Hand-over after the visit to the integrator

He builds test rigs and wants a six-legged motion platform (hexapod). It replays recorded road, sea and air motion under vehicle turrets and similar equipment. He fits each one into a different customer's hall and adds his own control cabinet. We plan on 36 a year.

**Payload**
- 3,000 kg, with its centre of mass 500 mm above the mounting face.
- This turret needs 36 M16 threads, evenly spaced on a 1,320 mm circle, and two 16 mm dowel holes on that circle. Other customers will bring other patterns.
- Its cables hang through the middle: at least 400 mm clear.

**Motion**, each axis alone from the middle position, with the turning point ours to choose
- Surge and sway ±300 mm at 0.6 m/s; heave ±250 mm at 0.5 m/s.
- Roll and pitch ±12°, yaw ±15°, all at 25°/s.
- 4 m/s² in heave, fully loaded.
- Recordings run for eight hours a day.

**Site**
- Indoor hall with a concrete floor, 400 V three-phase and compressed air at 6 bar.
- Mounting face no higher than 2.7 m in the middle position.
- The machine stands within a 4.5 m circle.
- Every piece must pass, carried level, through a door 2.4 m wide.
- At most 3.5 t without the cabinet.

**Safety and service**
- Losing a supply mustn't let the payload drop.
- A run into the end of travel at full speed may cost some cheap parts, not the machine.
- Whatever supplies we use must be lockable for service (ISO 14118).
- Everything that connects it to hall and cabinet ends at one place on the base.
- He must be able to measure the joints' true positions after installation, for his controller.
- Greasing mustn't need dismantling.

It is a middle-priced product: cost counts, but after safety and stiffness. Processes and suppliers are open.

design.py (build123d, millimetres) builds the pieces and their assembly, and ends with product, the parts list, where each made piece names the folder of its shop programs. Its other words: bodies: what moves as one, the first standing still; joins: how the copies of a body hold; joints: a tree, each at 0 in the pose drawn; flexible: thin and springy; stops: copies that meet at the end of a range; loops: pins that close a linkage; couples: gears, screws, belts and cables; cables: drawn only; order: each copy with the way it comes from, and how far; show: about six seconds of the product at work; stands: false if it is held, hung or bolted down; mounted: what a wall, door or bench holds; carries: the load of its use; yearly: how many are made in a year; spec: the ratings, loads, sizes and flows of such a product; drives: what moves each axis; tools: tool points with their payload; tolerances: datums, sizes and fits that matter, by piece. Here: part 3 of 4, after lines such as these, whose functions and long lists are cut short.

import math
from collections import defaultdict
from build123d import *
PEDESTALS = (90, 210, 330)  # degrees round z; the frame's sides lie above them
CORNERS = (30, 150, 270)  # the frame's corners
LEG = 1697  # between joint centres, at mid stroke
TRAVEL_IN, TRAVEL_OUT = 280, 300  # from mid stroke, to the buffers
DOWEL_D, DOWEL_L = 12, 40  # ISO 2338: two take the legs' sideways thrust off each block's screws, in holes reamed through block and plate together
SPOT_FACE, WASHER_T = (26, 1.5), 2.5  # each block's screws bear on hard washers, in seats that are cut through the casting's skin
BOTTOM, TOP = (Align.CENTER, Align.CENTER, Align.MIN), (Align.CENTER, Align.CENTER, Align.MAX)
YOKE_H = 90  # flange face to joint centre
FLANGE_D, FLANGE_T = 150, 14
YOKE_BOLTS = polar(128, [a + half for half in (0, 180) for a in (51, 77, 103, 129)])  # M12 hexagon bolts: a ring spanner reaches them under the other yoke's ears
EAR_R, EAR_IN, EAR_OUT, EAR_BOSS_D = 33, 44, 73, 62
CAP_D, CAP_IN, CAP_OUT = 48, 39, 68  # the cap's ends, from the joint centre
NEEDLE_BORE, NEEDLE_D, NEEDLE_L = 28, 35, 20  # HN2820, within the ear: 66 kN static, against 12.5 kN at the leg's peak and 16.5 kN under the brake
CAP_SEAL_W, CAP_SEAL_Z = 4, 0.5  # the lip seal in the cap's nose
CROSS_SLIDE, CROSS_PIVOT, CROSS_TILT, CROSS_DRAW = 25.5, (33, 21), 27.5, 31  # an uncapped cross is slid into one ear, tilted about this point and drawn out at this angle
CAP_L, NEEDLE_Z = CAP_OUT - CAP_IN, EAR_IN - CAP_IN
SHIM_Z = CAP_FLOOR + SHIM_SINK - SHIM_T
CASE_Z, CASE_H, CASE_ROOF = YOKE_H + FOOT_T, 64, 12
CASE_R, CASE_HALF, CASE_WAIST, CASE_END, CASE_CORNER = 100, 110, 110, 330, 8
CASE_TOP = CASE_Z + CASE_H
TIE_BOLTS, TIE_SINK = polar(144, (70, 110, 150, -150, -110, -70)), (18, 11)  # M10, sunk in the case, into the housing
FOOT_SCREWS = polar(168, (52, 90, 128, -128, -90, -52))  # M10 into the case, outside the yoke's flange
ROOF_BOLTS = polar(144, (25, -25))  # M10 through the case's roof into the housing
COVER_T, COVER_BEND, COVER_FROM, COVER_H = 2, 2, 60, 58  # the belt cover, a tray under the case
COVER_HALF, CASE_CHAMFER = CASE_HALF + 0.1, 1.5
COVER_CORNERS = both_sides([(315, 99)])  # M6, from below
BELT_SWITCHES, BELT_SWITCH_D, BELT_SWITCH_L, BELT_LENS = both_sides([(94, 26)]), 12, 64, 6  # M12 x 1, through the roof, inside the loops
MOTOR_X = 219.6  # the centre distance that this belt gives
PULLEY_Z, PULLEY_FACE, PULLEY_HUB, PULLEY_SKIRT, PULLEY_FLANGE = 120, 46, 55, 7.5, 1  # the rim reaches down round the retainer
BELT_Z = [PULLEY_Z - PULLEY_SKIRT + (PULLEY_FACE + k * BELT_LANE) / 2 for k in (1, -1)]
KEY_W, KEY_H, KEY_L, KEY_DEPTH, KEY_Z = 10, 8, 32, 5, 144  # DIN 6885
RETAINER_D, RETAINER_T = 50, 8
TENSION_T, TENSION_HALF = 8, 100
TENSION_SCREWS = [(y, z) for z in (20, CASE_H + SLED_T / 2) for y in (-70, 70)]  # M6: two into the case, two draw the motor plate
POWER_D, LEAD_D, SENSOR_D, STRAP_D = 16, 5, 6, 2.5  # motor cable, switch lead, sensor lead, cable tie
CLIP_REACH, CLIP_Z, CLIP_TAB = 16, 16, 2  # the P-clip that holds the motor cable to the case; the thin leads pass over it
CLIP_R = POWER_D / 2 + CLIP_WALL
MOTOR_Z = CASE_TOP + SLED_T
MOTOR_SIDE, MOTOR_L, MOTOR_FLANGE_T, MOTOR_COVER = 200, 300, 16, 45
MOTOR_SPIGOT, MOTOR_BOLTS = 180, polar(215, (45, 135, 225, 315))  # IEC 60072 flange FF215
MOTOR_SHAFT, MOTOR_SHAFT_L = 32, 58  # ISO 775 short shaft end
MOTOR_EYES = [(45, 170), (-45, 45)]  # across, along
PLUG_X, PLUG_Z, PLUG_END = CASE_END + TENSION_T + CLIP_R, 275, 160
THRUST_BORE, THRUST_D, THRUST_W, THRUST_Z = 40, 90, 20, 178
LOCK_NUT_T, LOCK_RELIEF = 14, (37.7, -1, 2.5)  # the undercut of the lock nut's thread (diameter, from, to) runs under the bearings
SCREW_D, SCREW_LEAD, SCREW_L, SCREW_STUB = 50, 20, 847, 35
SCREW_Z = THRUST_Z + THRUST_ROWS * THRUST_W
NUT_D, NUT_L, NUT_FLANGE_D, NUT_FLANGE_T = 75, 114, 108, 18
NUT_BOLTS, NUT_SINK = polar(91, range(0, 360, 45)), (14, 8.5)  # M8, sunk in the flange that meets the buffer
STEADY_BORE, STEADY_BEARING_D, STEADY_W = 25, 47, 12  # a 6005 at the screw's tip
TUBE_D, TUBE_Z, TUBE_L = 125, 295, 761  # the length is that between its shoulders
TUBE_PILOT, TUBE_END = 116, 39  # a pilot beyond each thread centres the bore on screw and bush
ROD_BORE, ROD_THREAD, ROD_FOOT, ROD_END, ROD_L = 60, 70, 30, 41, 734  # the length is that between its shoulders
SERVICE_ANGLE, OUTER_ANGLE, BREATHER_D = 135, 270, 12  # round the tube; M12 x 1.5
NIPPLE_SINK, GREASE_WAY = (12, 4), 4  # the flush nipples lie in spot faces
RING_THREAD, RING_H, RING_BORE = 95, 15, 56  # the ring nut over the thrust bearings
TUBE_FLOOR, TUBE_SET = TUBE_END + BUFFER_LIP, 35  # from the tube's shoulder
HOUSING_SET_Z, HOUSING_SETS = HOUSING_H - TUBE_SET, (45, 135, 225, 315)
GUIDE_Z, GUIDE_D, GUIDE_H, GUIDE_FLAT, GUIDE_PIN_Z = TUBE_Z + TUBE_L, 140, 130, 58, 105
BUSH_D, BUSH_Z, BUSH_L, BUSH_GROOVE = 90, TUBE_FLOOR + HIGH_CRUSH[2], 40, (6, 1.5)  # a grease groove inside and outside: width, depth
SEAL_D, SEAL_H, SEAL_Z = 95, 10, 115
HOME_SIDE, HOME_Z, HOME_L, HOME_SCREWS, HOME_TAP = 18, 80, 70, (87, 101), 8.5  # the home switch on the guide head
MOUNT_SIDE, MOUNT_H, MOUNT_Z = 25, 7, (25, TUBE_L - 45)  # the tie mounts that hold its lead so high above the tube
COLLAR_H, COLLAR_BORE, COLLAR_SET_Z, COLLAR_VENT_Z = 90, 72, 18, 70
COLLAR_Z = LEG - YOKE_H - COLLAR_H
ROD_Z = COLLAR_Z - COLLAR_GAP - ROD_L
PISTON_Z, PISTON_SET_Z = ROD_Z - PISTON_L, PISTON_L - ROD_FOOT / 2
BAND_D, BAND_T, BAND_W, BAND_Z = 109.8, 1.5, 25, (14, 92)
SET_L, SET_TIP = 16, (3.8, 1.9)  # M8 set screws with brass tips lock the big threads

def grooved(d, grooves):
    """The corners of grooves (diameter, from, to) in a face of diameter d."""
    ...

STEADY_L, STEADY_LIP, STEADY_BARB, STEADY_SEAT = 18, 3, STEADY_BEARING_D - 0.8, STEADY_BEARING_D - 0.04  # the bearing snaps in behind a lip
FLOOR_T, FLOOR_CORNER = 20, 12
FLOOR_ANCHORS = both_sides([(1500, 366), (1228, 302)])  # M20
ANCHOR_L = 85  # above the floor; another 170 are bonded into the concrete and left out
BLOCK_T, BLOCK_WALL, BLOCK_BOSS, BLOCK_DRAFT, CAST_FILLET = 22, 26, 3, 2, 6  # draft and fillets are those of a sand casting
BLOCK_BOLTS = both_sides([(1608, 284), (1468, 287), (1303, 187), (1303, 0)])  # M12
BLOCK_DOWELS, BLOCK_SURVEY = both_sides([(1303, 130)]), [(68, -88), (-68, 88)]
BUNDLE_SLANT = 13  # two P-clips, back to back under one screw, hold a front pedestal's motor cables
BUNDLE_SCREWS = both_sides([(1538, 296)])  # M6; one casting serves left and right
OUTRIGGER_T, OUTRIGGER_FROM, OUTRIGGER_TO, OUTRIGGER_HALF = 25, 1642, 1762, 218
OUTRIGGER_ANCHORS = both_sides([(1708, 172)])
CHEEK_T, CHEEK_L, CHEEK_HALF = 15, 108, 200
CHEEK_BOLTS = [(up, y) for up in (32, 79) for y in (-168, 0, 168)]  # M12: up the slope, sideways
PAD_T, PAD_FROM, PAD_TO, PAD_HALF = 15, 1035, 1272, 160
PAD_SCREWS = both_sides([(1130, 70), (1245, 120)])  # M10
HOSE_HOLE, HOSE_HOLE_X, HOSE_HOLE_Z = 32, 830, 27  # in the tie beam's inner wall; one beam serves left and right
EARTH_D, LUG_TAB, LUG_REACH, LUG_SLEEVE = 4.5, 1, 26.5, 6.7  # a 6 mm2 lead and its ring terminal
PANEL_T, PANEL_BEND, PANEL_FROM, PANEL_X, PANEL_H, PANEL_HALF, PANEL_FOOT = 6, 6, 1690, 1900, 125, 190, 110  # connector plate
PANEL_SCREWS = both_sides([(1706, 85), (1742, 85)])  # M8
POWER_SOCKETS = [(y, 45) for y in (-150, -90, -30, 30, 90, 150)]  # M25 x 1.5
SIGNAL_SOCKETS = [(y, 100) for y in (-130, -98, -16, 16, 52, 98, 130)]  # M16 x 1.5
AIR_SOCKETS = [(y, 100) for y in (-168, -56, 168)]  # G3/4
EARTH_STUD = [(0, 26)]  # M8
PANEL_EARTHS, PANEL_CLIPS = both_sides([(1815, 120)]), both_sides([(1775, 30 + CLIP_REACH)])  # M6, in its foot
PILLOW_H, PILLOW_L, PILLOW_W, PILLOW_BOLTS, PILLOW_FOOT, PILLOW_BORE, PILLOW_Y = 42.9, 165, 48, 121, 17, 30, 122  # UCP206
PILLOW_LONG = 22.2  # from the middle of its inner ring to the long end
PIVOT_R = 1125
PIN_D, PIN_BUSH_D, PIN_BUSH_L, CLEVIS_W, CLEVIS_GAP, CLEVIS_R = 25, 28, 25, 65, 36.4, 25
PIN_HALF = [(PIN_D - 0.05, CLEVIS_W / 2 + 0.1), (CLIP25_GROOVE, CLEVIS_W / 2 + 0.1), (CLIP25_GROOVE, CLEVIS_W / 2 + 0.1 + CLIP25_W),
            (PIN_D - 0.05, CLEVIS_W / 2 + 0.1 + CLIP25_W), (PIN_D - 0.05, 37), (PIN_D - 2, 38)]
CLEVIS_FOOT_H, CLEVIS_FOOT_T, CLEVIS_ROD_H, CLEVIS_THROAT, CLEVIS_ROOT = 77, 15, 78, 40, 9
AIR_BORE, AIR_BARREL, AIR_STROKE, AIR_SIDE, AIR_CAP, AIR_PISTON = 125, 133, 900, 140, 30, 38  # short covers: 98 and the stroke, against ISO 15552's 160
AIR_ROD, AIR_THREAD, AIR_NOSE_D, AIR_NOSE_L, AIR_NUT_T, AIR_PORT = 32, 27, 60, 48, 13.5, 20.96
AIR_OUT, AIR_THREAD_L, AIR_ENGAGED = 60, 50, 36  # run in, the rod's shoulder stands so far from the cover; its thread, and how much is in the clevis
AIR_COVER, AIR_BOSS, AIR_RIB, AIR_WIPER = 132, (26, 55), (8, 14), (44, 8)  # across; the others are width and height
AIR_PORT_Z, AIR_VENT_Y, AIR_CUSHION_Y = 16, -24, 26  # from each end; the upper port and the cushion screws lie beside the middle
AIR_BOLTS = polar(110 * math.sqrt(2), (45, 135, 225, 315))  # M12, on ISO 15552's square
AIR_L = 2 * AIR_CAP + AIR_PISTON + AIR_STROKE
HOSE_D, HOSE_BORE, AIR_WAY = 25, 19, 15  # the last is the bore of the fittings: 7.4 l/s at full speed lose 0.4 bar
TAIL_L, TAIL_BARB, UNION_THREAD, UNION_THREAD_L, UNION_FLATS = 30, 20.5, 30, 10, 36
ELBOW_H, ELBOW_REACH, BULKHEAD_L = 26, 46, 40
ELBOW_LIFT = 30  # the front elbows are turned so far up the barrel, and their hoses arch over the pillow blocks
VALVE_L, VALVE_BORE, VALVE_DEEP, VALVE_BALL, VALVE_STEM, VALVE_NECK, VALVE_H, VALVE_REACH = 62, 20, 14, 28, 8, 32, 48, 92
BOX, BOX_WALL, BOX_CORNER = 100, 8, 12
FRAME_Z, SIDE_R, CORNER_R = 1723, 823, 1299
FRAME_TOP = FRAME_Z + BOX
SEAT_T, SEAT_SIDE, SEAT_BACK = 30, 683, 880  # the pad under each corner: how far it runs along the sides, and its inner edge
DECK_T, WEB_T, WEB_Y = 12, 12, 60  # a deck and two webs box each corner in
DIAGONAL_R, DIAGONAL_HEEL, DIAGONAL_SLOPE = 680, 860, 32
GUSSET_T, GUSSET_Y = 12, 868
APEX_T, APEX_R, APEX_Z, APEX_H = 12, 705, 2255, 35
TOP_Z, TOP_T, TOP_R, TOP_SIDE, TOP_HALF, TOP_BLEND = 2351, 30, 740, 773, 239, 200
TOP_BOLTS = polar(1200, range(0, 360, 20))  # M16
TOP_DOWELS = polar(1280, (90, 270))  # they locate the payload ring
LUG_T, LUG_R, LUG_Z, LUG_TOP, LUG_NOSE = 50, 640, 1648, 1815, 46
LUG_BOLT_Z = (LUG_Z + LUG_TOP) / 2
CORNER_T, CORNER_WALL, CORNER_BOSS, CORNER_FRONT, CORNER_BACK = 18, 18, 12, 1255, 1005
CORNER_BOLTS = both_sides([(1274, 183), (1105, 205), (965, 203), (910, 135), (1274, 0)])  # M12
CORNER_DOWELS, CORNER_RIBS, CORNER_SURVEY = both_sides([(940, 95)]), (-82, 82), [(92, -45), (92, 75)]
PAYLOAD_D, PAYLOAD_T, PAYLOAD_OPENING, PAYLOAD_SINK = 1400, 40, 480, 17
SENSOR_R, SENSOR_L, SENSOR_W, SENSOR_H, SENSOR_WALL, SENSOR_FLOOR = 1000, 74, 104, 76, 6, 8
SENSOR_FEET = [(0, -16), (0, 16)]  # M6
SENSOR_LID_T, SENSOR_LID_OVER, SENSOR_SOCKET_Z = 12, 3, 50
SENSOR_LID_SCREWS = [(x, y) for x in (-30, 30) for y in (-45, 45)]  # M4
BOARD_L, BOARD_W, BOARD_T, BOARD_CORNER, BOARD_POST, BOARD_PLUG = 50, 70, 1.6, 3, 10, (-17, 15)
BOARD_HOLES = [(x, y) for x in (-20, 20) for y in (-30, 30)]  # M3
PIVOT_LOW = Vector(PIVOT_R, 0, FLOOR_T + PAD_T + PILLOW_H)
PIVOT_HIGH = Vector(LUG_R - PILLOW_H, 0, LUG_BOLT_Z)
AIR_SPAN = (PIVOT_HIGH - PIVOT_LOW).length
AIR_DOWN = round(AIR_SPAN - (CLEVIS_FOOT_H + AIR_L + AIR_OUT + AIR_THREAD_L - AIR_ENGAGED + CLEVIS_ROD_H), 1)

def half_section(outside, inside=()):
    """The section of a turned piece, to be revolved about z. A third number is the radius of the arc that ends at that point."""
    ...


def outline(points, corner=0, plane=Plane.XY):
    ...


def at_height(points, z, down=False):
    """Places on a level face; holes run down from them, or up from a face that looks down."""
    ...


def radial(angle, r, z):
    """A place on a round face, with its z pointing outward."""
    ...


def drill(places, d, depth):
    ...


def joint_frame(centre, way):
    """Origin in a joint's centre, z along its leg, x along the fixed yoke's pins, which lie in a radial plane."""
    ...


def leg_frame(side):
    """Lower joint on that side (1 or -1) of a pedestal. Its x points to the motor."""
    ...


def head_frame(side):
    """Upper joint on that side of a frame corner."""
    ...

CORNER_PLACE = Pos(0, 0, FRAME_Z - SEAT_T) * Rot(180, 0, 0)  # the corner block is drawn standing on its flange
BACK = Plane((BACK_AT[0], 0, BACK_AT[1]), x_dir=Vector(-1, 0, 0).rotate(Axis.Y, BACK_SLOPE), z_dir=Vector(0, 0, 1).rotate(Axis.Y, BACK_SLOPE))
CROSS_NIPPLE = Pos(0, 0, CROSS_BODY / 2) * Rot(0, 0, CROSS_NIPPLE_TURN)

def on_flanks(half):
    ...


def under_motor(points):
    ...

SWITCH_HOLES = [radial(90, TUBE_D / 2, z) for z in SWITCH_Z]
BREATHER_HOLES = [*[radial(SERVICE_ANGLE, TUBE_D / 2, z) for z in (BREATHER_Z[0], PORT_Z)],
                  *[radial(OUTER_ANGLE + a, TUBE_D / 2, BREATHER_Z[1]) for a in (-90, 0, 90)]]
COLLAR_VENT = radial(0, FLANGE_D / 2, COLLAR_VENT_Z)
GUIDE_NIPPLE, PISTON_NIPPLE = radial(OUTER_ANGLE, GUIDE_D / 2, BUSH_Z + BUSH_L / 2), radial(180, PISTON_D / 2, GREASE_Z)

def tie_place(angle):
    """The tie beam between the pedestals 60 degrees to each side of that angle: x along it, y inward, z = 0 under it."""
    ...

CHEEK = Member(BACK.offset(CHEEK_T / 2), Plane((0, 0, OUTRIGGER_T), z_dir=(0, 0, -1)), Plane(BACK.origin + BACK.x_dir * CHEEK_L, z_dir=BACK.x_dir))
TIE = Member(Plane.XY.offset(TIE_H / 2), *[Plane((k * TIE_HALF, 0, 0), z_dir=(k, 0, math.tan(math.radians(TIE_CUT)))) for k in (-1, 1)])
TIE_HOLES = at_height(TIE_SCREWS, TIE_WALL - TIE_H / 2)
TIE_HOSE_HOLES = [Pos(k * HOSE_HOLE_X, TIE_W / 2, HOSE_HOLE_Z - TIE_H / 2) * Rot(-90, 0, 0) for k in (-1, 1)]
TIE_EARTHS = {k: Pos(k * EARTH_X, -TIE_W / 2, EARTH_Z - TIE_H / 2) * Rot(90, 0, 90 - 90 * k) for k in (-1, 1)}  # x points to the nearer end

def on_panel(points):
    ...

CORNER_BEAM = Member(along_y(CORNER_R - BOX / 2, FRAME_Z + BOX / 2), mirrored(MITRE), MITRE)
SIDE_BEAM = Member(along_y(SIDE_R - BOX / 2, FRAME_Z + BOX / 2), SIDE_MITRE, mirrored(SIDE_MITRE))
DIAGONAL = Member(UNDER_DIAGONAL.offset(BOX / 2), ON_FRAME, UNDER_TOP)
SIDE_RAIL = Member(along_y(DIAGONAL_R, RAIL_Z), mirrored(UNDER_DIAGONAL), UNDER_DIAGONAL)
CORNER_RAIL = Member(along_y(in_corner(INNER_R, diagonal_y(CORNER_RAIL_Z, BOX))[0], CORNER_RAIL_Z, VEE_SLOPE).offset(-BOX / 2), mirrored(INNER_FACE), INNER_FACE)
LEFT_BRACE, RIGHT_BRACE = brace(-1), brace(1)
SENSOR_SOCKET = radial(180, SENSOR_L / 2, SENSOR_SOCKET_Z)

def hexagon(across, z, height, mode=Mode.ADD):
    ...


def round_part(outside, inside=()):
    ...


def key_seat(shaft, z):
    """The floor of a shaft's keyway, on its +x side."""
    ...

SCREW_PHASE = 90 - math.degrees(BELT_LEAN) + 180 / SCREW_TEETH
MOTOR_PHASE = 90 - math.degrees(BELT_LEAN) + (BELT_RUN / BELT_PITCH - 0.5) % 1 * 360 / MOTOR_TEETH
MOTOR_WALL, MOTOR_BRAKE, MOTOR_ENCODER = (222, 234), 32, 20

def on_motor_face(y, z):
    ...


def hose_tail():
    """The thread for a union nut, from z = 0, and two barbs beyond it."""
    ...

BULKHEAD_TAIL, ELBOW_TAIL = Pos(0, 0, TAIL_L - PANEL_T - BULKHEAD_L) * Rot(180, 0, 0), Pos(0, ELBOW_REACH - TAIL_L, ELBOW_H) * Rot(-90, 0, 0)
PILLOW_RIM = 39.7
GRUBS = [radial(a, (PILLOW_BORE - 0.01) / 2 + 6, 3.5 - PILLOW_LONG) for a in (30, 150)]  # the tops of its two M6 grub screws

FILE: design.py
def make_pillow_block():  # the shaft lies along y
    hub = 41
    with BuildPart() as housing:
        with BuildSketch():
            RectangleRounded(PILLOW_L, PILLOW_W, 14)
        extrude(amount=PILLOW_FOOT)
        with BuildSketch(Plane.XZ):
            with Locations((0, PILLOW_H)):
                Circle(hub)
            add(outline([(-hub - 3, PILLOW_FOOT), (hub + 3, PILLOW_FOOT), (hub, PILLOW_H), (-hub, PILLOW_H)]))
        extrude(amount=15.5, both=True)
        faces = [Pos(0, k * 15.5, PILLOW_H) * Rot(-90 * k, 0, 0) for k in (-1, 1)]
        drill(faces, 58, 6)
        drill(faces[:1], PILLOW_RIM + 0.1, 31)
        with Locations(Pos(0, 0, PILLOW_H) * Rot(0, 40, 0) * Pos(0, 0, hub - 2)):
            Cylinder(3, 9, align=BOTTOM)
        with BuildSketch():
            with GridLocations(PILLOW_BOLTS, 0, 2, 1):
                SlotOverall(21, 17)
        extrude(amount=PILLOW_FOOT, mode=Mode.SUBTRACT)
    return housing.part


def make_pillow_insert():  # inner ring; its long end, with the grub screws, points to -z
    collar = PILLOW_RIM + 4
    with BuildPart() as ring:
        revolve(half_section([(collar, -PILLOW_LONG), (collar, -9.6), (PILLOW_RIM, -9.6), (PILLOW_RIM, 9.6), (collar, 9.6), (collar, 15.9)],
                             [(PILLOW_BORE, -PILLOW_LONG), (PILLOW_BORE, 15.9)]), Axis.Z)
        drill([p * Pos(0, 0, 1) for p in GRUBS], 6, 8)
    return ring.part


def on_covers(rear, front):
    """A place on the outer side of each of the cylinder's covers, so far beside its middle."""
    return [Pos(0, y, 0) * radial(0, AIR_COVER / 2, z) for y, z in ((rear, AIR_PORT_Z), (front, AIR_L - AIR_PORT_Z))]


AIR_PORTS, AIR_CUSHIONS = on_covers(0, AIR_VENT_Y), on_covers(AIR_CUSHION_Y, AIR_CUSHION_Y)


def make_air_cylinder():
    (boss, tall), (wiper, lip), front, nose = AIR_BOSS, AIR_WIPER, AIR_L - AIR_CAP, AIR_L + AIR_NOSE_L
    with BuildPart() as body:
        for z in (0, front):
            with BuildSketch(Plane.XY.offset(z)):
                RectangleRounded(AIR_COVER, AIR_COVER, 20)
            extrude(amount=AIR_CAP)
            with Locations(*at_height(AIR_BOLTS, z)):
                add(round_part([(boss, 0), (boss, tall - 3), (boss - 4, tall)]))
        with Locations(*[Pos(0, 0, AIR_L) * Rot(0, 0, a) for a in (45, 135)]):  # ribs from the bosses to the nose
            Box(2 * math.hypot(*AIR_BOLTS[0]), *AIR_RIB, align=BOTTOM)
        revolve(half_section([(AIR_NOSE_D - 0.1, -4), (AIR_NOSE_D - 0.1, AIR_CAP), (AIR_BARREL, AIR_CAP), (AIR_BARREL, front), (AIR_NOSE_D + 12, front),
                              (AIR_NOSE_D + 12, AIR_L), (AIR_NOSE_D, AIR_L + 6, -6), (AIR_NOSE_D, nose), (wiper, nose), (wiper - 2, nose + lip)]), Axis.Z)
        with Locations(*at_height(AIR_BOLTS, 0)):  # tie rods and their nuts
            add(round_part([(12, tall), (12, front + tall), (18, front + tall), (18, front + tall + 6)]))
        revolve(half_section([(AIR_ROD, 7), (AIR_ROD, AIR_CAP), (AIR_BORE, AIR_CAP), (AIR_BORE, front), (AIR_NOSE_D, front), (AIR_NOSE_D, AIR_L - 7),
                              (AIR_ROD + 0.1, AIR_L - 7), (AIR_ROD + 0.1, nose + lip)]), Axis.Z, mode=Mode.SUBTRACT)
        drill(at_height(AIR_BOLTS, 0, down=True), 12, 22)
        drill(AIR_PORTS, AIR_PORT, 14)
        drill(AIR_PORTS, AIR_WAY, AIR_COVER / 2 - 8)
        drill(AIR_CUSHIONS, 20, 2)
        drill(AIR_CUSHIONS, 4, 6)
        drill(on_covers(0, 0)[1:], 6, 6)
    return body.part


AIR_PISTON_Z = CLEVIS_FOOT_H + AIR_CAP + AIR_DOWN
AIR_ROD_L = AIR_L - AIR_CAP + AIR_OUT + AIR_THREAD_L


def make_air_rod():
    piston, thread = AIR_BORE - 0.1, AIR_ROD_L - AIR_THREAD_L
    return round_part([(piston, 0), *grooved(piston, [(piston - 10, 14, AIR_PISTON - 14)]), (piston, AIR_PISTON), (AIR_ROD, AIR_PISTON),
                       (AIR_ROD, thread), (AIR_THREAD, thread), (AIR_THREAD, AIR_ROD_L - 1.5), (AIR_THREAD - 3, AIR_ROD_L)])


def make_air_elbow():  # the hose leaves along y
    with BuildPart() as elbow:
        revolve(half_section([(AIR_PORT, -9), (AIR_PORT, 0), (25, 0), (25, ELBOW_H + 13)]), Axis.Z)
        hexagon(26, 0, 7)
        with Locations(ELBOW_TAIL):
            Cylinder(11, ELBOW_REACH - TAIL_L, align=TOP)
            add(hose_tail())
        drill([ELBOW_TAIL * Pos(0, 0, TAIL_L)], AIR_WAY, ELBOW_REACH)
        drill([Pos(0, 0, ELBOW_H + 9)], AIR_WAY + 0.5, ELBOW_H + 18)
    return elbow.part


def make_silencer():  # its porous cap is drawn solid
    with BuildPart() as silencer:
        revolve(half_section([(AIR_PORT, -9), (AIR_PORT, 0), (21, 0), (21, 10), (14, 16)]), Axis.Z)
        hexagon(24, 0, 5)
        drill([Pos(0, 0, 10)], 12, 19)
    return silencer.part


# ================================================================ where each copy sits, and how it gets there
# Every screw, set screw and fine thread goes in with medium threadlocker, and screws that bear on aluminium at half torque
# The rod's lower thread and the collar's jam ring are tightened to 600 N m, against the 80 N m that the nut puts on them
PLACES, BODIES = defaultdict(list), defaultdict(list, base=[])
JOINS, JOINTS, LOOPS, COUPLES, STOPS, DRIVES = [], [], [], [], [], []
UP, DOWN, FLIP = (0, 0, 1), (0, 0, -1), Rot(180, 0, 0)


def point(place, *xyz):
    return [round(v, 4) for v in (place * Pos(*(xyz or (0, 0, 0)))).position]


def way(place, direction=UP):
    return [round(v, 7) for v in ((place * Pos(*direction)).position - place.position).normalized()]


def move(place, *xyz):
    return [round(v, 4) for v in (place * Pos(*xyz)).position - place.position]


def copy(piece, body, place):
    PLACES[piece].append(place)
    BODIES[body].append(f"{piece}-{len(PLACES[piece])}")
    return BODIES[body][-1]


class Build:
    """A run of assembly steps. Places are given in `frame`."""

    def __init__(self, frame=Location(), body="base"):
        self.frame, self.body, self.steps = frame, body, []

    def step(self, copies, direction, travel, **how):
        straight = self.steps and "in_place" not in how and "path" not in how
        self.steps.append({"put": copies, **({"from": direction, "travel": travel} if straight else {}), **how})

    def put(self, piece, place=Location(), side=UP, travel=100, body=None, **how):
        """One copy, which comes from that side of its own coordinates."""
        return self.put_all(piece, [place], side, travel, body, **how)[0]

    def put_all(self, piece, places, side=UP, travel=100, body=None, **how):
        names, ways = [], defaultdict(list)
        for place in places:
            names.append(copy(piece, body or self.body, self.frame * place))
            ways[tuple(way(self.frame * place, side))].append(names[-1])
        for direction, copies in ways.items():
            self.step(copies, list(direction), travel, **how)
        return names

    def put_unit(self, parts, side=UP, travel=100):
        """The parts (piece, place, body) of one bought unit; `side` is in the first one's coordinates."""
        names = [copy(piece, body or self.body, self.frame * place) for piece, place, body in parts]
        self.step(names, way(self.frame * parts[0][1], side), travel)
        return names

    def screw(self, d, length, places, body=None):
        return self.put_all(f"Screw M{d}x{length}", places, travel=length + 5, body=body)

    def bolt_block(self, points, top):
        self.put_all("Hard washer", at_height(points, top - SPOT_FACE[1]), travel=20)
        self.screw(12, 40, at_height(points, top - SPOT_FACE[1] + WASHER_T))

    def dowel(self, points, z, plate):
        JOINS.extend([pin, plate, "press"] for pin in self.put_all("Dowel", at_height(points, z), travel=DOWEL_L))

    def copies(self, steps=None):
        """All that is there so far."""
        return [name for step in steps or self.steps for name in step.get("put") or self.copies(step["steps"]) if name[0] != "@"]

    def group(self, name, other, direction, travel, **how):
        self.steps.append({"group": name, "steps": other.steps})
        self.step(["@" + name], direction, travel, **how)


def hinge(name, on, moves, place, axis=UP, **more):
    JOINTS.append({"name": name, "type": "hinge", "on": on, "moves": moves, "at": point(place), "axis": way(place, axis), **more})


def close_loop(one, other, place, half):
    """A pin along x, carried by a bearing on each side."""
    LOOPS.extend({"between": [one, other], "at": point(place, x, 0, 0), "axis": way(place, (1, 0, 0))} for x in (-half, half))


def bolt_yoke(build, seat, body=None, beyond=()):
    """Four bolts go in from each side, under the other yoke's ears."""
    place = build.frame * seat
    for k in (1, -1):
        build.put_all("Yoke bolt", [seat * Pos(x, y, FLANGE_T) for x, y in YOKE_BOLTS if k * y > 0], body=body,
                      path=[move(place, 0, 0, 31), move(place, 0, 60 * k, 0), *beyond])


def cap_yoke(build, yoke, seat, body):
    """Presses a cap with its shim, bearing and seal into each ear, and clips it."""
    for angle in (0, 180):
        arm = seat * radial(angle, 0, YOKE_H)
        cap = Build(build.frame * arm * Pos(0, 0, CAP_IN), body)
        shell = cap.put("Bearing cap")
        cap.put("Thrust shim", Pos(0, 0, SHIM_Z), DOWN, 30)
        JOINS.extend([[cap.put("Needle bearing", Pos(0, 0, NEEDLE_Z), DOWN, 30), shell, "press"],
                      [cap.put("Cap seal", Pos(0, 0, CAP_SEAL_Z), DOWN, 10), shell, "press"], [shell, yoke, "press"]])
        build.group(f"{yoke} cap {angle}", cap, way(cap.frame), 45)
        build.put("Cap circlip", arm * Pos(0, 0, CAP_OUT), travel=10, body=body)


def build_joint(seat, first, middle, second):
    """A universal joint, built under the bench press. `seat` is the first yoke's; the other three name the bodies."""
    joint, centre, other = Build(seat, first), Pos(0, 0, YOKE_H), Rot(0, 0, 90) * Pos(0, 0, 2 * YOKE_H) * FLIP
    (x, z), creep = CROSS_PIVOT, 0.1  # the tilt is a turn about y, during which the piece creeps so far along y
    lead, here, there = creep * 360 / CROSS_TILT, seat * centre, seat * other * centre
    yoke = joint.put("Yoke")
    joint.put("Cross", centre, body=middle, aside={yoke: move(here, -CROSS_SLIDE, 0, 0)}, at=point(here, x, 0, z), lead=lead,
              path=[move(here, 0, creep, 0), move(here * Rot(0, CROSS_DRAW, 0), -80, 0, 0), move(here, 0, 0, 60)])
    cap_yoke(joint, yoke, Location(), first)
    yoke = joint.put("Yoke", other, body=second, aside={name: move(there, CROSS_SLIDE, 0, 0) for name in joint.copies()},
                     at=point(there, x + CROSS_SLIDE, 0, z), lead=lead,
                     path=[move(there, 0, -creep, 0), move(there * Rot(0, CROSS_DRAW - CROSS_TILT, 0), 55, 0, 0), move(there, 0, 0, -80)])
    cap_yoke(joint, yoke, other, second)
    joint.put("Angled nipple", centre * CROSS_NIPPLE, body=middle, path=[move(here, 0, 0, 12), move(here * CROSS_NIPPLE, 100, 0, 0)])
    return joint


def build_spindle(frame, inward, n):
    """Ball screw with piston, steady and rod."""
    spindle, turning = Build(frame, f"rod {n}"), Pos(0, 0, SCREW_Z) * Rot(0, 0, SCREW_PHASE)
    piston = inward * Pos(0, 0, PISTON_Z) * Rot(0, 0, SERVICE_ANGLE - 180)  # its nipple faces the tube's port
    screw, nut = spindle.put_unit([("Ball screw", turning, f"screw {n}"), ("Ball nut", piston, None)])
    spindle.put("Piston", piston, travel=520)
    spindle.screw(8, 20, [piston * p for p in at_height(NUT_BOLTS, NUT_SINK[1] - NUT_FLANGE_T, down=True)])
    spindle.put("Grease nipple", piston * PISTON_NIPPLE * Pos(0, 0, -NIPPLE_SINK[1]), travel=15)
    spindle.put_all("Wear band", [Pos(0, 0, PISTON_Z + z + 0.1) for z in BAND_Z], in_place="opened")
    steady = Build(frame * Pos(0, 0, SCREW_Z + SCREW_L), f"steady {n}")
    ring = steady.put("Steady ring", Pos(0, 0, -STEADY_LIP))
    outer, inner = steady.put_unit([("Steady outer ring", Location(), None), ("Steady inner ring", Location(), f"screw {n}")], DOWN, 20)
    spindle.group(f"steady {n}", steady, way(frame), 25)
    spindle.put("Shaft circlip", Pos(0, 0, SCREW_Z + SCREW_L + STEADY_W + 0.05), travel=10, body=f"screw {n}")
    spindle.put("Rod", Pos(0, 0, ROD_Z), travel=360)
    spindle.put("Set screw M8x16", piston * radial(0, ROD_THREAD / 2 + SET_L, PISTON_SET_Z), travel=25)
    JOINS.extend([[outer, ring, "snap"], [inner, screw, "press"]])
    return spindle, screw, nut


def build_guide(frame, n):
    guide = Build(frame * Pos(0, 0, GUIDE_Z), f"leg {n}")
    head = guide.put("Guide head")
    JOINS.append([guide.put("Rod bush", Pos(0, 0, BUSH_Z), DOWN, 115), head, "press"])
    guide.put("Rod seal", Pos(0, 0, SEAL_Z + 0.5), travel=20)
    guide.put("Grease nipple", GUIDE_NIPPLE * Pos(0, 0, -NIPPLE_SINK[1]), travel=15)
    guide.put("Upper crush ring", Pos(0, 0, TUBE_FLOOR), DOWN, 75)
    return guide


def build_drive(leg, n):
    """Case, motor, pulleys and belts, under the bearing housing. Before the belts are slackened the payload comes off, the air valves are shut and locked,
    and the legs are run in onto their buffers. For new belts a crane takes the frame by the payload ring's M16 holes; the six screws round the foot
    plate come out and the leg is run in off it, so that the joint stays whole."""
    case, motor = Pos(0, 0, CASE_Z), Pos(MOTOR_X, 0, MOTOR_Z)
    turning, rotor = Rot(0, 0, SCREW_PHASE), Pos(MOTOR_X, 0, 0) * Rot(0, 0, MOTOR_PHASE)
    leg.put("Transfer case", case, DOWN, 70)
    leg.screw(10, 30, at_height(ROOF_BOLTS, CASE_TOP - CASE_ROOF, down=True))
    leg.screw(10, 70, at_height(TIE_BOLTS, CASE_Z + TIE_SINK[1], down=True))
    leg.put("Motor plate", Pos(0, 0, CASE_TOP), travel=20)
    housing, _, shaft, *_ = leg.put_unit([("Motor housing", motor, None), ("Motor stator", motor, None),
                                          ("Motor rotor", rotor * Pos(0, 0, MOTOR_Z), f"rotor {n}"),
                                          ("Motor brake", motor * Pos(0, 0, MOTOR_WALL[1]), None),
                                          ("Motor encoder", motor * Pos(0, 0, MOTOR_WALL[1] + MOTOR_BRAKE), None),
                                          ("Motor plug", motor * on_motor_face(0, PLUG_Z), None)], travel=80)
    leg.put_all("Eye bolt", [motor * on_motor_face(*eye) for eye in MOTOR_EYES], travel=20)
    for x, y in MOTOR_BOLTS:
        flute = motor * Pos(x, y, MOTOR_FLANGE_T) * Rot(0, 0, math.degrees(math.atan2(y, x)))
        leg.put("Washer M12", flute, (1, 0, 0), 120)
        leg.put("Screw M12x55", flute * Pos(0, 0, 2.5), path=[move(leg.frame, 0, 0, 60), move(leg.frame * flute, 120, 0, 0)])
    leg.put_all("Flange nut M12", at_height(under_motor(MOTOR_BOLTS), CASE_TOP - CASE_ROOF, down=True), travel=60)
    shafts = ((turning, SCREW_STUB, f"screw {n}"), (rotor, MOTOR_SHAFT, f"rotor {n}"))
    for axis, d, body in shafts:
        leg.put("Key", axis * key_seat(d, KEY_Z), body=body, path=[move(leg.frame * axis, 10, 0, 0), move(leg.frame, 0, 0, -70)])
    driven = leg.put("Screw pulley", turning * Pos(0, 0, PULLEY_Z), DOWN, 75, f"screw {n}")
    looped = Build(leg.frame, leg.body)  # the belts are laid between the motor pulley's flanges, and all slide on together, with the motor slid in
    driver = looped.put("Motor pulley", rotor * Pos(0, 0, PULLEY_Z), body=f"rotor {n}")
    belts = [looped.put("Belt", Pos(0, 0, z), path=[move(leg.frame, 150, 0, 0), move(leg.frame, 0, 0, -60)]) for z in BELT_Z]
    leg.group(f"belt {n}", looped, way(leg.frame, DOWN), 80)
    for axis, _, body in shafts:
        leg.put("Pulley retainer", axis * Pos(0, 0, PULLEY_Z - RETAINER_T), DOWN, 20, body)
        leg.put("Retainer screw", axis * Pos(0, 0, PULLEY_Z - RETAINER_T) * FLIP, travel=35, body=body)
    leg.put_all("Belt switch", [Pos(x, y, z) * Rot(0, 0, math.copysign(90, y)) for (x, y), z in zip(BELT_SWITCHES, BELT_Z)], travel=60)
    leg.put_all("Switch nut", at_height(BELT_SWITCHES, CASE_TOP), travel=40)
    end = case * Pos(CASE_END, 0, 0) * Rot(0, 90, 90)
    leg.put("Tension plate", end, travel=20)
    leg.screw(6, 20, [end * p for p in at_height(TENSION_SCREWS, TENSION_T)])
    leg.put("Cable clip", end * Pos(0, CLIP_Z, TENSION_T), travel=20)
    leg.screw(6, 8, [end * Pos(CLIP_REACH, CLIP_Z, TENSION_T + CLIP_TAB)])
    leg.put("Foot plate", Pos(0, 0, YOKE_H), DOWN, 20)
    leg.screw(10, 40, at_height(FOOT_SCREWS, YOKE_H, down=True))
    leg.put("Belt cover", Pos(0, 0, CASE_Z - COVER_T), DOWN, 90)
    leg.put_all("Cover screw", [case * p for p in on_flanks(COVER_HALF + COVER_T) + at_height(COVER_CORNERS, -COVER_T, down=True)], travel=17)
    hinge(f"motor {n}", f"leg {n}", f"rotor {n}", leg.frame * motor)
    COUPLES.extend({"follows": f"motor {n}", "drive": f"screw {n}", "between": [driver, driven], "belt": belt} for belt in belts)
    # 45 N m x 40 / 30 on a lead of 20 at 90% gives 16.9 kN; the drive limits the peak to 25 kN; 500 mm/s is 2,000 rpm; the brake holds 33 kN
    DRIVES.append({"joint": f"leg {n}.slide", "by": [housing, shaft], "rated": 16900, "peak": 25000, "speed": 500, "brake": True})


SENSOR_LEG, LEAD_REACH = 4, 12  # the sensor's lead is clipped under a screw of this leg's home switch
LEAD_CLIP = radial(90, GUIDE_FLAT + HOME_SIDE, HOME_SCREWS[0]) * Rot(0, 0, 135) * Pos(-LEAD_REACH, 0, 0)


class Leg:
    """One screw leg, from the pedestal at that angle to the frame corner 60 degrees to that side."""

    def __init__(self, n, angle, side):
        self.n, self.angle, self.side = n, angle, side
        self.frame, self.head = Rot(0, 0, angle) * leg_frame(side), Rot(0, 0, angle + 60 * side) * head_frame(-side)
        self.low_seat, self.high_seat = self.frame * Pos(0, 0, -YOKE_H), self.head * Pos(0, 0, YOKE_H) * FLIP
        self.inward = Rot(0, 0, 180 * (side > 0))  # tube and guide head are turned so that their switches face inward

    def build(self):
        n, frame = self.n, self.frame
        leg = Build(frame, f"leg {n}")
        leg.put("Bearing housing", Pos(0, 0, CASE_TOP))
        for z in range(THRUST_Z, SCREW_Z, THRUST_W):
            leg.put_unit([("Thrust outer ring", Pos(0, 0, z), None), ("Thrust inner ring", Pos(0, 0, z), f"screw {n}")], travel=125)
        leg.put("Ring nut", Pos(0, 0, SCREW_Z), travel=75)
        leg.put("Lower crush ring", Pos(0, 0, SCREW_Z + RING_H), travel=60)
        low_buffer = leg.put("Lower buffer", Pos(0, 0, SCREW_Z + RING_H), travel=80)
        spindle, screw, nut = build_spindle(frame, self.inward, n)
        leg.group(f"spindle {n}", spindle, way(frame), 180)
        leg.put("Lock nut", Pos(0, 0, THRUST_Z - LOCK_NUT_T), DOWN, 75, f"screw {n}")
        tube = leg.put("Leg tube", self.inward * Pos(0, 0, TUBE_Z), travel=1320)
        leg.put_all("Set screw M8x10", [radial(a, (TUBE_PILOT - 0.05) / 2 + 10, CASE_TOP + HOUSING_SET_Z) for a in HOUSING_SETS], travel=15)
        high_buffer = leg.put("Upper buffer", Pos(0, 0, GUIDE_Z + TUBE_FLOOR) * FLIP, DOWN, 490)
        leg.group(f"guide {n}", build_guide(frame * self.inward, n), way(frame), 510)
        on_guide = self.inward * Pos(0, 0, GUIDE_Z)
        leg.put("Set screw M8x10", on_guide * radial(0, (TUBE_PILOT - 0.05) / 2 + 10, TUBE_SET), travel=15)
        leg.put("Home switch", on_guide * radial(90, GUIDE_FLAT, HOME_Z), travel=10)
        lower, upper = (on_guide * radial(90, GUIDE_FLAT + HOME_SIDE, z) for z in HOME_SCREWS)
        if n == SENSOR_LEG:
            leg.put("Lead clip", on_guide * LEAD_CLIP, travel=20)
            lower *= Pos(0, 0, CLIP_TAB)
        leg.screw(4, 25, [lower, upper])
        leg.put_all("Limit switch", [self.inward * Pos(0, 0, TUBE_Z) * p for p in SWITCH_HOLES], travel=12)
        leg.put_all("Breather", [self.inward * Pos(0, 0, TUBE_Z) * p for p in BREATHER_HOLES], travel=10)
        mounts = leg.put_all("Tie mount", [self.inward * radial(90, TUBE_D / 2, TUBE_Z + z) for z in MOUNT_Z], travel=10)
        JOINS.extend([mount, tube, "glue"] for mount in mounts)
        # At mid stroke the rod is held with the piston's nipple in the port. The collar is screwed home, and backed off a quarter to three quarters of a
        # turn, until its set screw's axis lies 116 degrees clockwise of the port on legs 1, 3 and 5, or 154 on the others; then it is jammed.
        top = frame.inverse() * self.head * Rot(0, 0, 90)
        leg.put("Rod collar", top * Pos(0, 0, COLLAR_Z - LEG), travel=50, body=f"rod {n}")
        leg.put("Jam ring", Pos(0, 0, ROD_Z + ROD_L + ROD_END), travel=60, body=f"rod {n}")
        leg.put("Set screw M8x16", top * radial(0, ROD_THREAD / 2 + SET_L, COLLAR_Z + COLLAR_SET_Z - LEG), travel=45, body=f"rod {n}")
        leg.put("Breather", top * Pos(0, 0, COLLAR_Z - LEG) * COLLAR_VENT, travel=10, body=f"rod {n}")
        build_drive(leg, n)
        for seat, *bodies in ((Rot(0, 0, 90) * Pos(0, 0, YOKE_H) * FLIP, f"leg {n}", f"foot cross {n}", "base"),
                              (top * Pos(0, 0, -YOKE_H), f"rod {n}", f"head cross {n}", "platform")):
            joint = build_joint(frame * seat, *bodies)
            leg.group(f"joint of {bodies[1]}", joint, way(frame * seat), 20)
            bolt_yoke(leg, seat, bodies[0])
        self.moving = sorted({*BODIES[f"rod {n}"], *joint.copies()})
        hinge(f"foot {n} roll", "base", f"foot cross {n}", frame, (1, 0, 0), range=[-30, 30])
        hinge(f"foot {n} pitch", f"foot cross {n}", f"leg {n}", frame, (0, 1, 0), range=[-30, 30])
        JOINTS.append({"name": f"leg {n}", "type": "turn-slide", "on": f"leg {n}", "moves": f"rod {n}", "at": point(frame, 0, 0, GUIDE_Z), "axis": way(frame),
                       "range": {"slide": [-TRAVEL_IN, TRAVEL_OUT], "turn": [-45, 45]}})  # nothing stops the rod's twist; the two crosses keep it within 26
        hinge(f"screw {n}", f"leg {n}", f"screw {n}", frame * Pos(0, 0, THRUST_Z + THRUST_W))
        hinge(f"steady {n}", f"screw {n}", f"steady {n}", frame * Pos(0, 0, SCREW_Z + SCREW_L))
        hinge(f"head {n} pitch", f"rod {n}", f"head cross {n}", self.head, (0, 1, 0), range=[-40, 40])
        if n == 1:
            hinge("head 1 roll", "head cross 1", "platform", self.head, (1, 0, 0), range=[-40, 40])
        else:
            close_loop(f"head cross {n}", "platform", self.head, EAR_IN + NEEDLE_L / 2)
        COUPLES.append({"follows": f"screw {n}", "drive": f"leg {n}.slide", "ratio": -360 / SCREW_LEAD, "between": [screw, nut], "unit": True})
        STOPS.extend([{"joint": f"leg {n}.slide", "at": -TRAVEL_IN, "between": [nut, low_buffer]},
                      {"joint": f"leg {n}.slide", "at": TRAVEL_OUT, "between": [f"Piston-{n}", high_buffer]}])
        return leg


LEGS = [Leg(2 * i + j + 1, angle, side) for i, angle in enumerate(PEDESTALS) for j, side in enumerate((-1, 1))]


def anchor(build, points, thick):
    build.put_all("Washer M20", at_height(points, thick), travel=ANCHOR_L)
    build.put_all("Nut M20", at_height(points, thick + 3), travel=ANCHOR_L)


def bundle_clips(side):
    """The outer clip's tab lies on the inner one's."""
    x, y = BUNDLE_SCREWS[0]
    return [Pos(x, side * y, FLOOR_T + BLOCK_T + k * CLIP_TAB) * Rot(0, 0, side * (90 - BUNDLE_SLANT) + 180 * k) * Pos(-CLIP_REACH, 0, 0) for k in (0, 1)]


PANEL = Rot(0, 0, PEDESTALS[0]) * Pos(0, 0, OUTRIGGER_T)
DUCTS = {side: PEDESTALS[0] + 60 * side for side in (-1, 1)}  # the two tie beams that carry cables to the rear pedestal


def panel_clip(side):
    x, y = PANEL_CLIPS[0]
    return PANEL * Pos(x, side * y, PANEL_T) * Rot(0, 0, 90 * side) * Pos(-CLIP_REACH, 0, 0)


def earth_lugs(side):
    """On the duct at that side of the rear pedestal, and on the connector plate."""
    x, y = PANEL_EARTHS[0]
    return [tie_place(DUCTS[side]) * TIE.place * TIE_EARTHS[-side] * Rot(0, 0, 20 * side), PANEL * Pos(x, side * y, PANEL_T) * Rot(0, 0, 110 * side)]

def build_base(main):
    for angle in PEDESTALS:
        main.frame = Rot(0, 0, angle)
        main.dowel(BLOCK_DOWELS, 1, main.put("Floor plate"))
        main.put_all("Anchor", at_height(FLOOR_ANCHORS, ANCHOR_L), travel=40)
        anchor(main, FLOOR_ANCHORS, FLOOR_T)
        main.put("Pedestal block")
        main.bolt_block(BLOCK_BOLTS, FLOOR_T + BLOCK_T)
        if angle != PEDESTALS[0]:
            for clip in bundle_clips(DUCT_SIDE[angle]):
                main.put("Cable clip", clip, path=[move(main.frame * clip, 0, 17, 0), move(main.frame, 0, 0, 50)])
            main.screw(6, 20, [clip * Pos(CLIP_REACH, 0, CLIP_TAB)])
        outrigger = Build(main.frame)
        JOINS.append([outrigger.put("Outrigger foot"), outrigger.put("Outrigger cheek", CHEEK.place, travel=30), "weld"])  # MAG fillet
        main.group(f"outrigger {angle}", outrigger, way(main.frame, (1, 0, 0)), 100)
        main.screw(12, 30, [BACK.location * p for p in at_height(CHEEK_BOLTS, CHEEK_T)])
        main.put_all("Anchor", at_height(OUTRIGGER_ANCHORS, ANCHOR_L), travel=40)
        anchor(main, OUTRIGGER_ANCHORS, OUTRIGGER_T)
        main.put("Cylinder pad", Pos(0, 0, FLOOR_T))
        main.screw(10, 30, at_height(PAD_SCREWS, FLOOR_T + PAD_T))
    for angle in CORNERS:
        main.frame = tie_place(angle) * TIE.place
        beam = main.put("Tie beam")
        main.screw(12, 20, TIE_HOLES)
        main.put_all("Earth screw", [place for k, place in TIE_EARTHS.items() if angle != DUCTS[-k]], travel=15)
        if angle in DUCTS.values():
            main.put("Grommet", TIE_HOSE_HOLES[angle == DUCTS[1]], travel=20)
            JOINS.extend([trim, beam, "clamp"] for trim in main.put_all("Edge trim", [Location(), Rot(0, 0, 180)], TIE.ends[1].z_dir, 20))
    main.frame = PANEL
    main.put("Connector plate")
    main.screw(8, 20, at_height(PANEL_SCREWS, PANEL_T))
    stud = on_panel(EARTH_STUD)[0]
    main.screw(8, 20, [stud * Pos(0, 0, -PANEL_T) * FLIP])
    main.put("Washer M8", stud, travel=20)
    main.put("Nut M8", stud * Pos(0, 0, 1.6), travel=20)
    main.put_all("Air bulkhead", on_panel(AIR_SOCKETS), DOWN, 45)
    main.put_all("Union nut", [p * BULKHEAD_TAIL for p in on_panel(AIR_SOCKETS)], travel=35)
    for n, (y, z) in enumerate(AIR_SOCKETS, 1):
        valve = Pos(PANEL_X + 1 + VALVE_L / 2, y, z)
        pair = main.put_unit([("Valve body", valve, None), ("Valve handle", valve, f"valve {n}")], (1, 0, 0), 20)
        hinge(f"valve {n}", "base", f"valve {n}", PANEL * valve, DOWN, range=[0, 90], holds_by=pair)
    for piece, spots in (("Power socket", POWER_SOCKETS), ("Signal socket", SIGNAL_SOCKETS)):
        main.put_all(piece, on_panel(spots), travel=45)
    main.frame = Location()
    for side in DUCTS:
        main.put("Cable clip", panel_clip(side), travel=30)
        main.screw(6, 8, [panel_clip(side) * Pos(CLIP_REACH, 0, CLIP_TAB)])
        main.put_all("Earth lug", earth_lugs(side), travel=15)
        main.put_all("Earth screw", [lug * Pos(0, 0, LUG_TAB) for lug in earth_lugs(side)], travel=15)


def build_frame():
    """The welded frame (MAG fillets), which is stress relieved at 600 C and then faced on its pads and top plate; and what is bolted to it."""
    frame = Build(body="platform")

    def weld(piece, place, to, direction, travel=150):
        name = copy(piece, "platform", place)
        frame.step([name], direction, travel)
        JOINS.extend([name, other, "weld"] for other in to)
        return name

    upright = Rot(90, 0, 0)  # a plate drawn in x and y stands in x and z, with its thickness toward -y
    side, corner = {a: Rot(0, 0, a) for a in PEDESTALS}, {a: Rot(0, 0, a) for a in CORNERS}
    near = {a: [(a - 60) % 360, (a + 60) % 360] for a in PEDESTALS + CORNERS}
    pads, decks, beams, diagonals = {}, {}, {}, {}
    for a in sorted(PEDESTALS + CORNERS):
        done = [b for b in near[a] if b in beams]
        if a in CORNERS:
            beams[a] = weld("Corner beam", corner[a] * CORNER_BEAM.place, [beams[b] for b in done], UP)
        else:
            beams[a] = weld("Side beam", side[a] * SIDE_BEAM.place, [beams[b] for b in done], UP)
    for a, turn in corner.items():
        round_it = [beams[b] for b in (a, *near[a])]
        pads[a] = weld("Corner pad", turn * Pos(0, 0, FRAME_Z - SEAT_T), round_it, DOWN)
        webs = [weld("Corner web", turn * Pos(0, y + WEB_T / 2, FRAME_Z) * upright, [pads[a]], UP) for y in (-WEB_Y, WEB_Y)]
        decks[a] = weld("Corner deck", turn * Pos(0, 0, FRAME_TOP - DECK_T), webs + round_it, UP)
    for a, turn in side.items():
        for k in (-1, 1):
            weld("Cylinder lug", turn * Pos(0, k * PILLOW_Y + LUG_T / 2, 0) * upright, [beams[a]], DOWN)
            about = Pos(DIAGONAL_R, 0, 0) * Rot(0, 0, 180 * (k < 0)) * Pos(-DIAGONAL_R, 0, 0)
            diagonals[a, k] = weld("Diagonal", turn * about * DIAGONAL.place, [decks[(a + 60 * k) % 360]], UP)
            weld("Gusset", turn * Pos(DIAGONAL_R + BOX / 2, k * GUSSET_Y + GUSSET_T / 2, FRAME_TOP) * upright, [beams[a], diagonals[a, k]], way(turn, (1, 0, 0)))
        pair = [diagonals[a, -1], diagonals[a, 1]]
        weld("Apex tie", turn * Pos(APEX_R, 0, APEX_Z) * Rot(0, 90, 90), pair, way(turn, (1, 0, 0)))
        weld("Side rail", turn * SIDE_RAIL.place, pair, way(turn, (1, 0, 0)))
    braces = []
    for a, turn in corner.items():
        pair = [diagonals[near[a][0], 1], diagonals[near[a][1], -1]]
        weld("Corner rail", turn * CORNER_RAIL.place, pair, UP, 400)
        braces += [weld(name, turn * member.place, [to], UP, 300) for name, member, to in zip(("Left brace", "Right brace"), (LEFT_BRACE, RIGHT_BRACE), pair)]
    top = weld("Top plate", Pos(0, 0, TOP_Z), [*diagonals.values(), *braces], UP)

    frame.dowel(TOP_DOWELS, TOP_Z + TOP_T - DOWEL_L / 2, top)
    frame.put("Payload ring", Pos(0, 0, TOP_Z + TOP_T))
    frame.screw(16, 70, at_height(TOP_BOLTS, TOP_Z + TOP_T + PAYLOAD_T - PAYLOAD_SINK))
    frame.put_all("Nut M16", at_height(TOP_BOLTS, TOP_Z, down=True), travel=25)
    for a, turn in corner.items():
        frame.frame = turn * CORNER_PLACE
        frame.dowel(CORNER_DOWELS, CORNER_T - 1 - DOWEL_L, pads[a])
        frame.put("Corner block")
        frame.bolt_block(CORNER_BOLTS, CORNER_T)

    frame.frame = corner[CORNERS[2]] * Pos(SENSOR_R, 0, FRAME_TOP)
    frame.put("Sensor box")
    frame.screw(6, 20, at_height(SENSOR_FEET, SENSOR_FLOOR))
    frame.put_all("Board post", at_height(BOARD_HOLES, SENSOR_FLOOR), travel=80)
    frame.put("Sensor board", Pos(0, 0, SENSOR_FLOOR + BOARD_POST), travel=70)
    frame.screw(3, 6, at_height(BOARD_HOLES, SENSOR_FLOOR + BOARD_POST + BOARD_T))
    frame.put("Signal socket", SENSOR_SOCKET, travel=25)
    frame.put("Sensor lid", Pos(0, 0, SENSOR_H), travel=20)
    frame.screw(4, 16, at_height(SENSOR_LID_SCREWS, SENSOR_H + SENSOR_LID_T - 4.5))
    return frame


def air_frame(angle):
    """Origin in a support cylinder's lower pivot, z along it, x outward."""
    along = PIVOT_HIGH - PIVOT_LOW
    return Rot(0, 0, angle) * joint_frame(PIVOT_LOW, along)


def build_pivot(pivot, foot, body, fixed):
    """A trunnion in two pillow blocks, whose feet are at `foot`, on the fixed body."""
    shaft = Build(body=body)
    trunnion = shaft.put("Trunnion", pivot * Rot(90, 0, 0))
    JOINS.append([shaft.put("Pivot bush", pivot * radial(0, -PIN_BUSH_L / 2, 0), travel=40), trunnion, "press"])
    for k in (-1, 1):
        block = foot * Pos(0, k * PILLOW_Y, 0)
        insert = block * Pos(0, 0, PILLOW_H) * Rot(-90 * k, 0, 0) * Rot(0, 0, 180 * (k > 0))
        shaft.put_unit([("Pillow insert", insert, None), ("Pillow block", block, fixed)], travel=50)
        shaft.put_all("Set screw M6x6", [insert * p for p in GRUBS], travel=40)
    return shaft


def elbow_place(angle):
    """On the cylinder of the pedestal at that angle; its tail points to the hose's side."""
    side, lift = DUCT_SIDE[angle], ELBOW_LIFT * (angle != PEDESTALS[0])
    return Pos(0, 0, CLEVIS_FOOT_H) * AIR_PORTS[0] * Rot(0, 0, 180 * (side < 0) + side * lift)


def build_cylinder(main, n, angle):
    """The cylinder is pinned to its two pivots, slid into place from the inside, and bolted to pedestal and frame."""
    frame, turn = air_frame(angle), Rot(0, 0, angle)
    top = frame * Pos(0, 0, AIR_SPAN)
    air, rear = Build(frame, f"barrel {n}"), Pos(0, 0, CLEVIS_FOOT_H)
    air.put_unit([("Air cylinder", rear, None), ("Air piston", Pos(0, 0, AIR_PISTON_Z), f"ram {n}")])
    air.put("Foot clevis", side=DOWN, travel=20)
    air.screw(12, 30, at_height(AIR_BOLTS, CLEVIS_FOOT_H - CLEVIS_FOOT_T, down=True))
    elbow = elbow_place(angle)
    air.put("Air elbow", elbow, travel=15)
    air.put("Union nut", elbow * ELBOW_TAIL, travel=35)
    air.put("Silencer", rear * AIR_PORTS[1], travel=15)
    air.put("Rod nut", Pos(0, 0, AIR_SPAN - CLEVIS_ROD_H - AIR_NUT_T), travel=55, body=f"ram {n}")
    air.put("Rod clevis", Pos(0, 0, AIR_SPAN) * FLIP, DOWN, 45, f"ram {n}")
    air.frame = Location()
    ends = [(frame, turn * Pos(PIVOT_R, 0, FLOOR_T + PAD_T), f"foot trunnion {n}", "base", f"barrel {n}", DOWN, 35),
            (top, turn * Pos(LUG_R, 0, LUG_BOLT_Z) * Rot(0, -90, 0), f"head trunnion {n}", "platform", f"ram {n}", UP, 40)]
    for pivot, foot, body, fixed, clevis, side, _ in ends:
        air.group(body, build_pivot(pivot, foot, body, fixed), way(frame, side), 120)
        air.put("Pivot pin", pivot * Rot(0, 90, 0), DOWN, 150, clevis)
        air.put_all("Shaft circlip", [pivot * radial(a, PIN_HALF[0][1] + 0.05, 0) for a in (0, 180)], travel=80, body=clevis)
    main.group(f"cylinder {n}", air, way(turn, (-1, 0, 0)), 350)
    for _, foot, _, fixed, _, _, length in ends:
        bolts = [foot * Pos(x * PILLOW_BOLTS / 2, y * PILLOW_Y, PILLOW_FOOT) for x in (-1, 1) for y in (-1, 1)]
        main.put_all("Washer M14", bolts, travel=120, body=fixed)
        main.put_all(f"Screw M14x{length}", [p * Pos(0, 0, 2.5) for p in bolts], travel=120, body=fixed)
    hinge(f"cylinder {n} lean", "base", f"foot trunnion {n}", frame, (0, 1, 0), range=[-25, 25])
    hinge(f"cylinder {n} sway", f"foot trunnion {n}", f"barrel {n}", frame, (1, 0, 0), range=[-28, 28])
    JOINTS.append({"name": f"cylinder {n}", "type": "turn-slide", "on": f"barrel {n}", "moves": f"ram {n}", "at": point(frame, 0, 0, AIR_L), "axis": way(frame),
                   "range": {"slide": [-AIR_DOWN, AIR_STROKE - AIR_DOWN], "turn": [-60, 60]}})  # nothing stops the piston's twist
    hinge(f"cylinder {n} head", "platform", f"head trunnion {n}", top, (0, 1, 0), range=[-35, 35])
    close_loop(f"ram {n}", f"head trunnion {n}", top, PIN_BUSH_L / 2 - 2)


def build_all():
    main = Build()
    build_base(main)
    for leg in LEGS:  # a stay holds each leg up until the frame is on; it isn't drawn
        main.group(f"leg {leg.n}", leg.build(), way(leg.frame), 50)
        bolt_yoke(main, leg.low_seat, beyond=[move(leg.frame, 250, 0, 0)])
    # the frame hangs from a crane while the rods, run in by 10, are run out into its recesses
    main.group("frame", build_frame(), UP, 300, aside={name: move(leg.frame, 0, 0, -10) for leg in LEGS for name in leg.moving})
    for leg in LEGS:
        bolt_yoke(main, leg.high_seat, "platform", beyond=[move(leg.high_seat, 250, 0, 0)])
    for n, angle in enumerate(PEDESTALS, 1):
        build_cylinder(main, n, angle)
    return main.steps


DUCT_SIDE = {90: -1, 210: -1, 330: 1}  # the side of a pedestal's hose, and for the two in front the tie beam that takes it and their cables
ORDER = build_all()


# ================================================================ cables and hoses: they run through the two rear tie beams to the connector plate
# More ties hold the thin leads to tube and case; they aren't drawn
DUCT_Z, HOSE_Z = 59, 37  # above the floor, in a tie beam
SENSOR_ASIDE = 35  # degrees round the motor cable, from the switch lead to the sensor's
POWER_LANES, REAR_LANES, CROSSING_LANES, HOSE_LANES = (-2, 15), (8, 25), (-34, -17), (-32, -14)  # inward of the beam's middle
APPROACH = [(1705, 255, 78), (1622, 300, 70), (1543, 311, 63)]  # round a pedestal toward the mouth of a tie beam
NEAR_LOOP, FAR_LOOP = [(1765, -130, 280), (1805, -10, 185), (1775, 160, 110)], [(1715, 185, 320), (1760, 195, 170)]
REAR_LOOP = [(1775, 190, 340), (1800, 255, 250), (1725, 250, 190), (1680, 130, 170), (1690, 40, 100)]  # each loop is longer than the legs' widest swing asks
HOSE_LOOP = [(1120, 160, 252), (1080, 270, 195), (1115, 345, 92)]  # a front hose's arch, with slack for its cylinder's widest swing


def run(body, place, points, side=1):
    """Points of a cable on one body; a point may be followed by the cable's direction there."""
    return [(body, Vector(point(place, x, side * y, z)), way(place, (more[0][0], side * more[0][1], more[0][2])) if more else None) for x, y, z, *more in points]


def aimed(stations):
    """Gives each point that has no direction the one that its neighbours suggest."""
    ats = [at for _, at, _ in stations]
    ways = [(b - a).normalized() for a, b in zip(ats, ats[1:])]
    return [(body, at, Vector(given or (before + after).normalized()))
            for (body, at, given), before, after in zip(stations, ways[:1] + ways, ways + ways[-1:])]


def cable(d, finish, stations):
    return {"d": d, "finish": finish, "through": [[body, [round(v, 1) for v in at], [round(v, 3) for v in to]] for body, at, to in aimed(stations)]}


def backward(stations):
    return [(body, at, direction and [-v for v in direction]) for body, at, direction in reversed(stations)]


CLIPPED = [(place * Pos(0, 0, CLIP_R)).position for place in PLACES["Cable clip"]]
ON_CABLE, OVER_CLIP = (POWER_D + SENSOR_D) / 2, CLIP_R + SENSOR_D / 2 + 0.5  # from a motor cable's middle to a thin lead's


def tied_on(stations, aside=0):
    """The way of a thin lead that lies on top of a motor cable, or so many degrees round it, and passes outside its clips."""
    rise = lambda at: OVER_CLIP if any((at - clip).length < 1 for clip in CLIPPED) else ON_CABLE
    return [(body, at + to.cross(Vector(UP)).cross(to).normalized().rotate(Axis((0, 0, 0), to), aside) * rise(at), to) for body, at, to in stations]


def in_duct(angle, side, points):
    """x from the beam's middle toward the pedestal, y inward, z above the floor."""
    return run("base", tie_place(angle + 60 * side) * Pos(0, 0, -FLOOR_T) * Rot(0, 0, 180 * (side > 0)), points, -side)


def to_duct(angle, side, lane):
    """From a pedestal's outer end into the tie beam on that side, `lane` inward of its middle."""
    outside = run("base", Rot(0, 0, angle), [(x - lane / 4, y - lane, z) for x, y, z in APPROACH], side)
    return outside + in_duct(angle, side, [(1100, lane, DUCT_Z), (1000, lane, DUCT_Z, (-1, 0, 0))])


def from_duct(side, lane):
    """Out of a rear tie beam and round the rear pedestal."""
    return backward(to_duct(PEDESTALS[0], side, lane))


def to_socket(socket, back):
    y, z = socket
    return run("base", Rot(0, 0, PEDESTALS[0]), [(PANEL_X - back, y, OUTRIGGER_T + z, (1, 0, 0))])


def motor_cable(leg):
    """From the plug through the clip, in a free loop to the pedestal, and on to its socket."""
    turn, side = Rot(0, 0, leg.angle), DUCT_SIDE[leg.angle]
    path = run(f"leg {leg.n}", leg.frame, [(PLUG_X, 0, MOTOR_Z + PLUG_END, DOWN), (PLUG_X, 0, CASE_Z - 10, DOWN)])
    if leg.angle == PEDESTALS[0]:
        path += run("base", turn, REAR_LOOP, leg.side) + run("base", panel_clip(leg.side), [(0, 0, CLIP_R, (0, -leg.side, 0))])
    else:
        far = leg.side == side
        lane = to_duct(leg.angle, side, POWER_LANES[far])
        clip = run("base", turn * bundle_clips(side)[not far], [(0, 0, CLIP_R, (0, side if far else -side, 0))])
        path += run("base", turn, FAR_LOOP if far else NEAR_LOOP, side) + lane[:2] + clip + lane[3:]
        path += in_duct(leg.angle, side, [(HOSE_HOLE_X, CROSSING_LANES[far], DUCT_Z, (-1, 0, 0))]) + from_duct(-side, REAR_LANES[far])
    return aimed(path + to_socket(POWER_SOCKETS[(leg.n + 1) % 6], 36))


SPLICE = (20, 100, 235)  # where the belt switches' leads join their leg's lead


def along_case(leg, out=0):
    """From the foot of a leg's tube along the transfer case and over the cable clip, `out` further from them."""
    flank, end, z = COVER_HALF + COVER_T + 3 + out, PLUG_X + OVER_CLIP, CASE_Z + 32
    return run(f"leg {leg.n}", leg.frame, [tuple(Vector(SPLICE) + (0, out, 0)), (50, flank, CASE_TOP + 6), (125, flank, z, (1, 0, 0)), (316, flank, z, (1, 0, 0)),
                                           (end, 50, z + 45 + out, (0, -1, 0)), (end, 3 - out, z + 6, DOWN), (end, 3 - out, CASE_Z - 10, DOWN)], -leg.side)
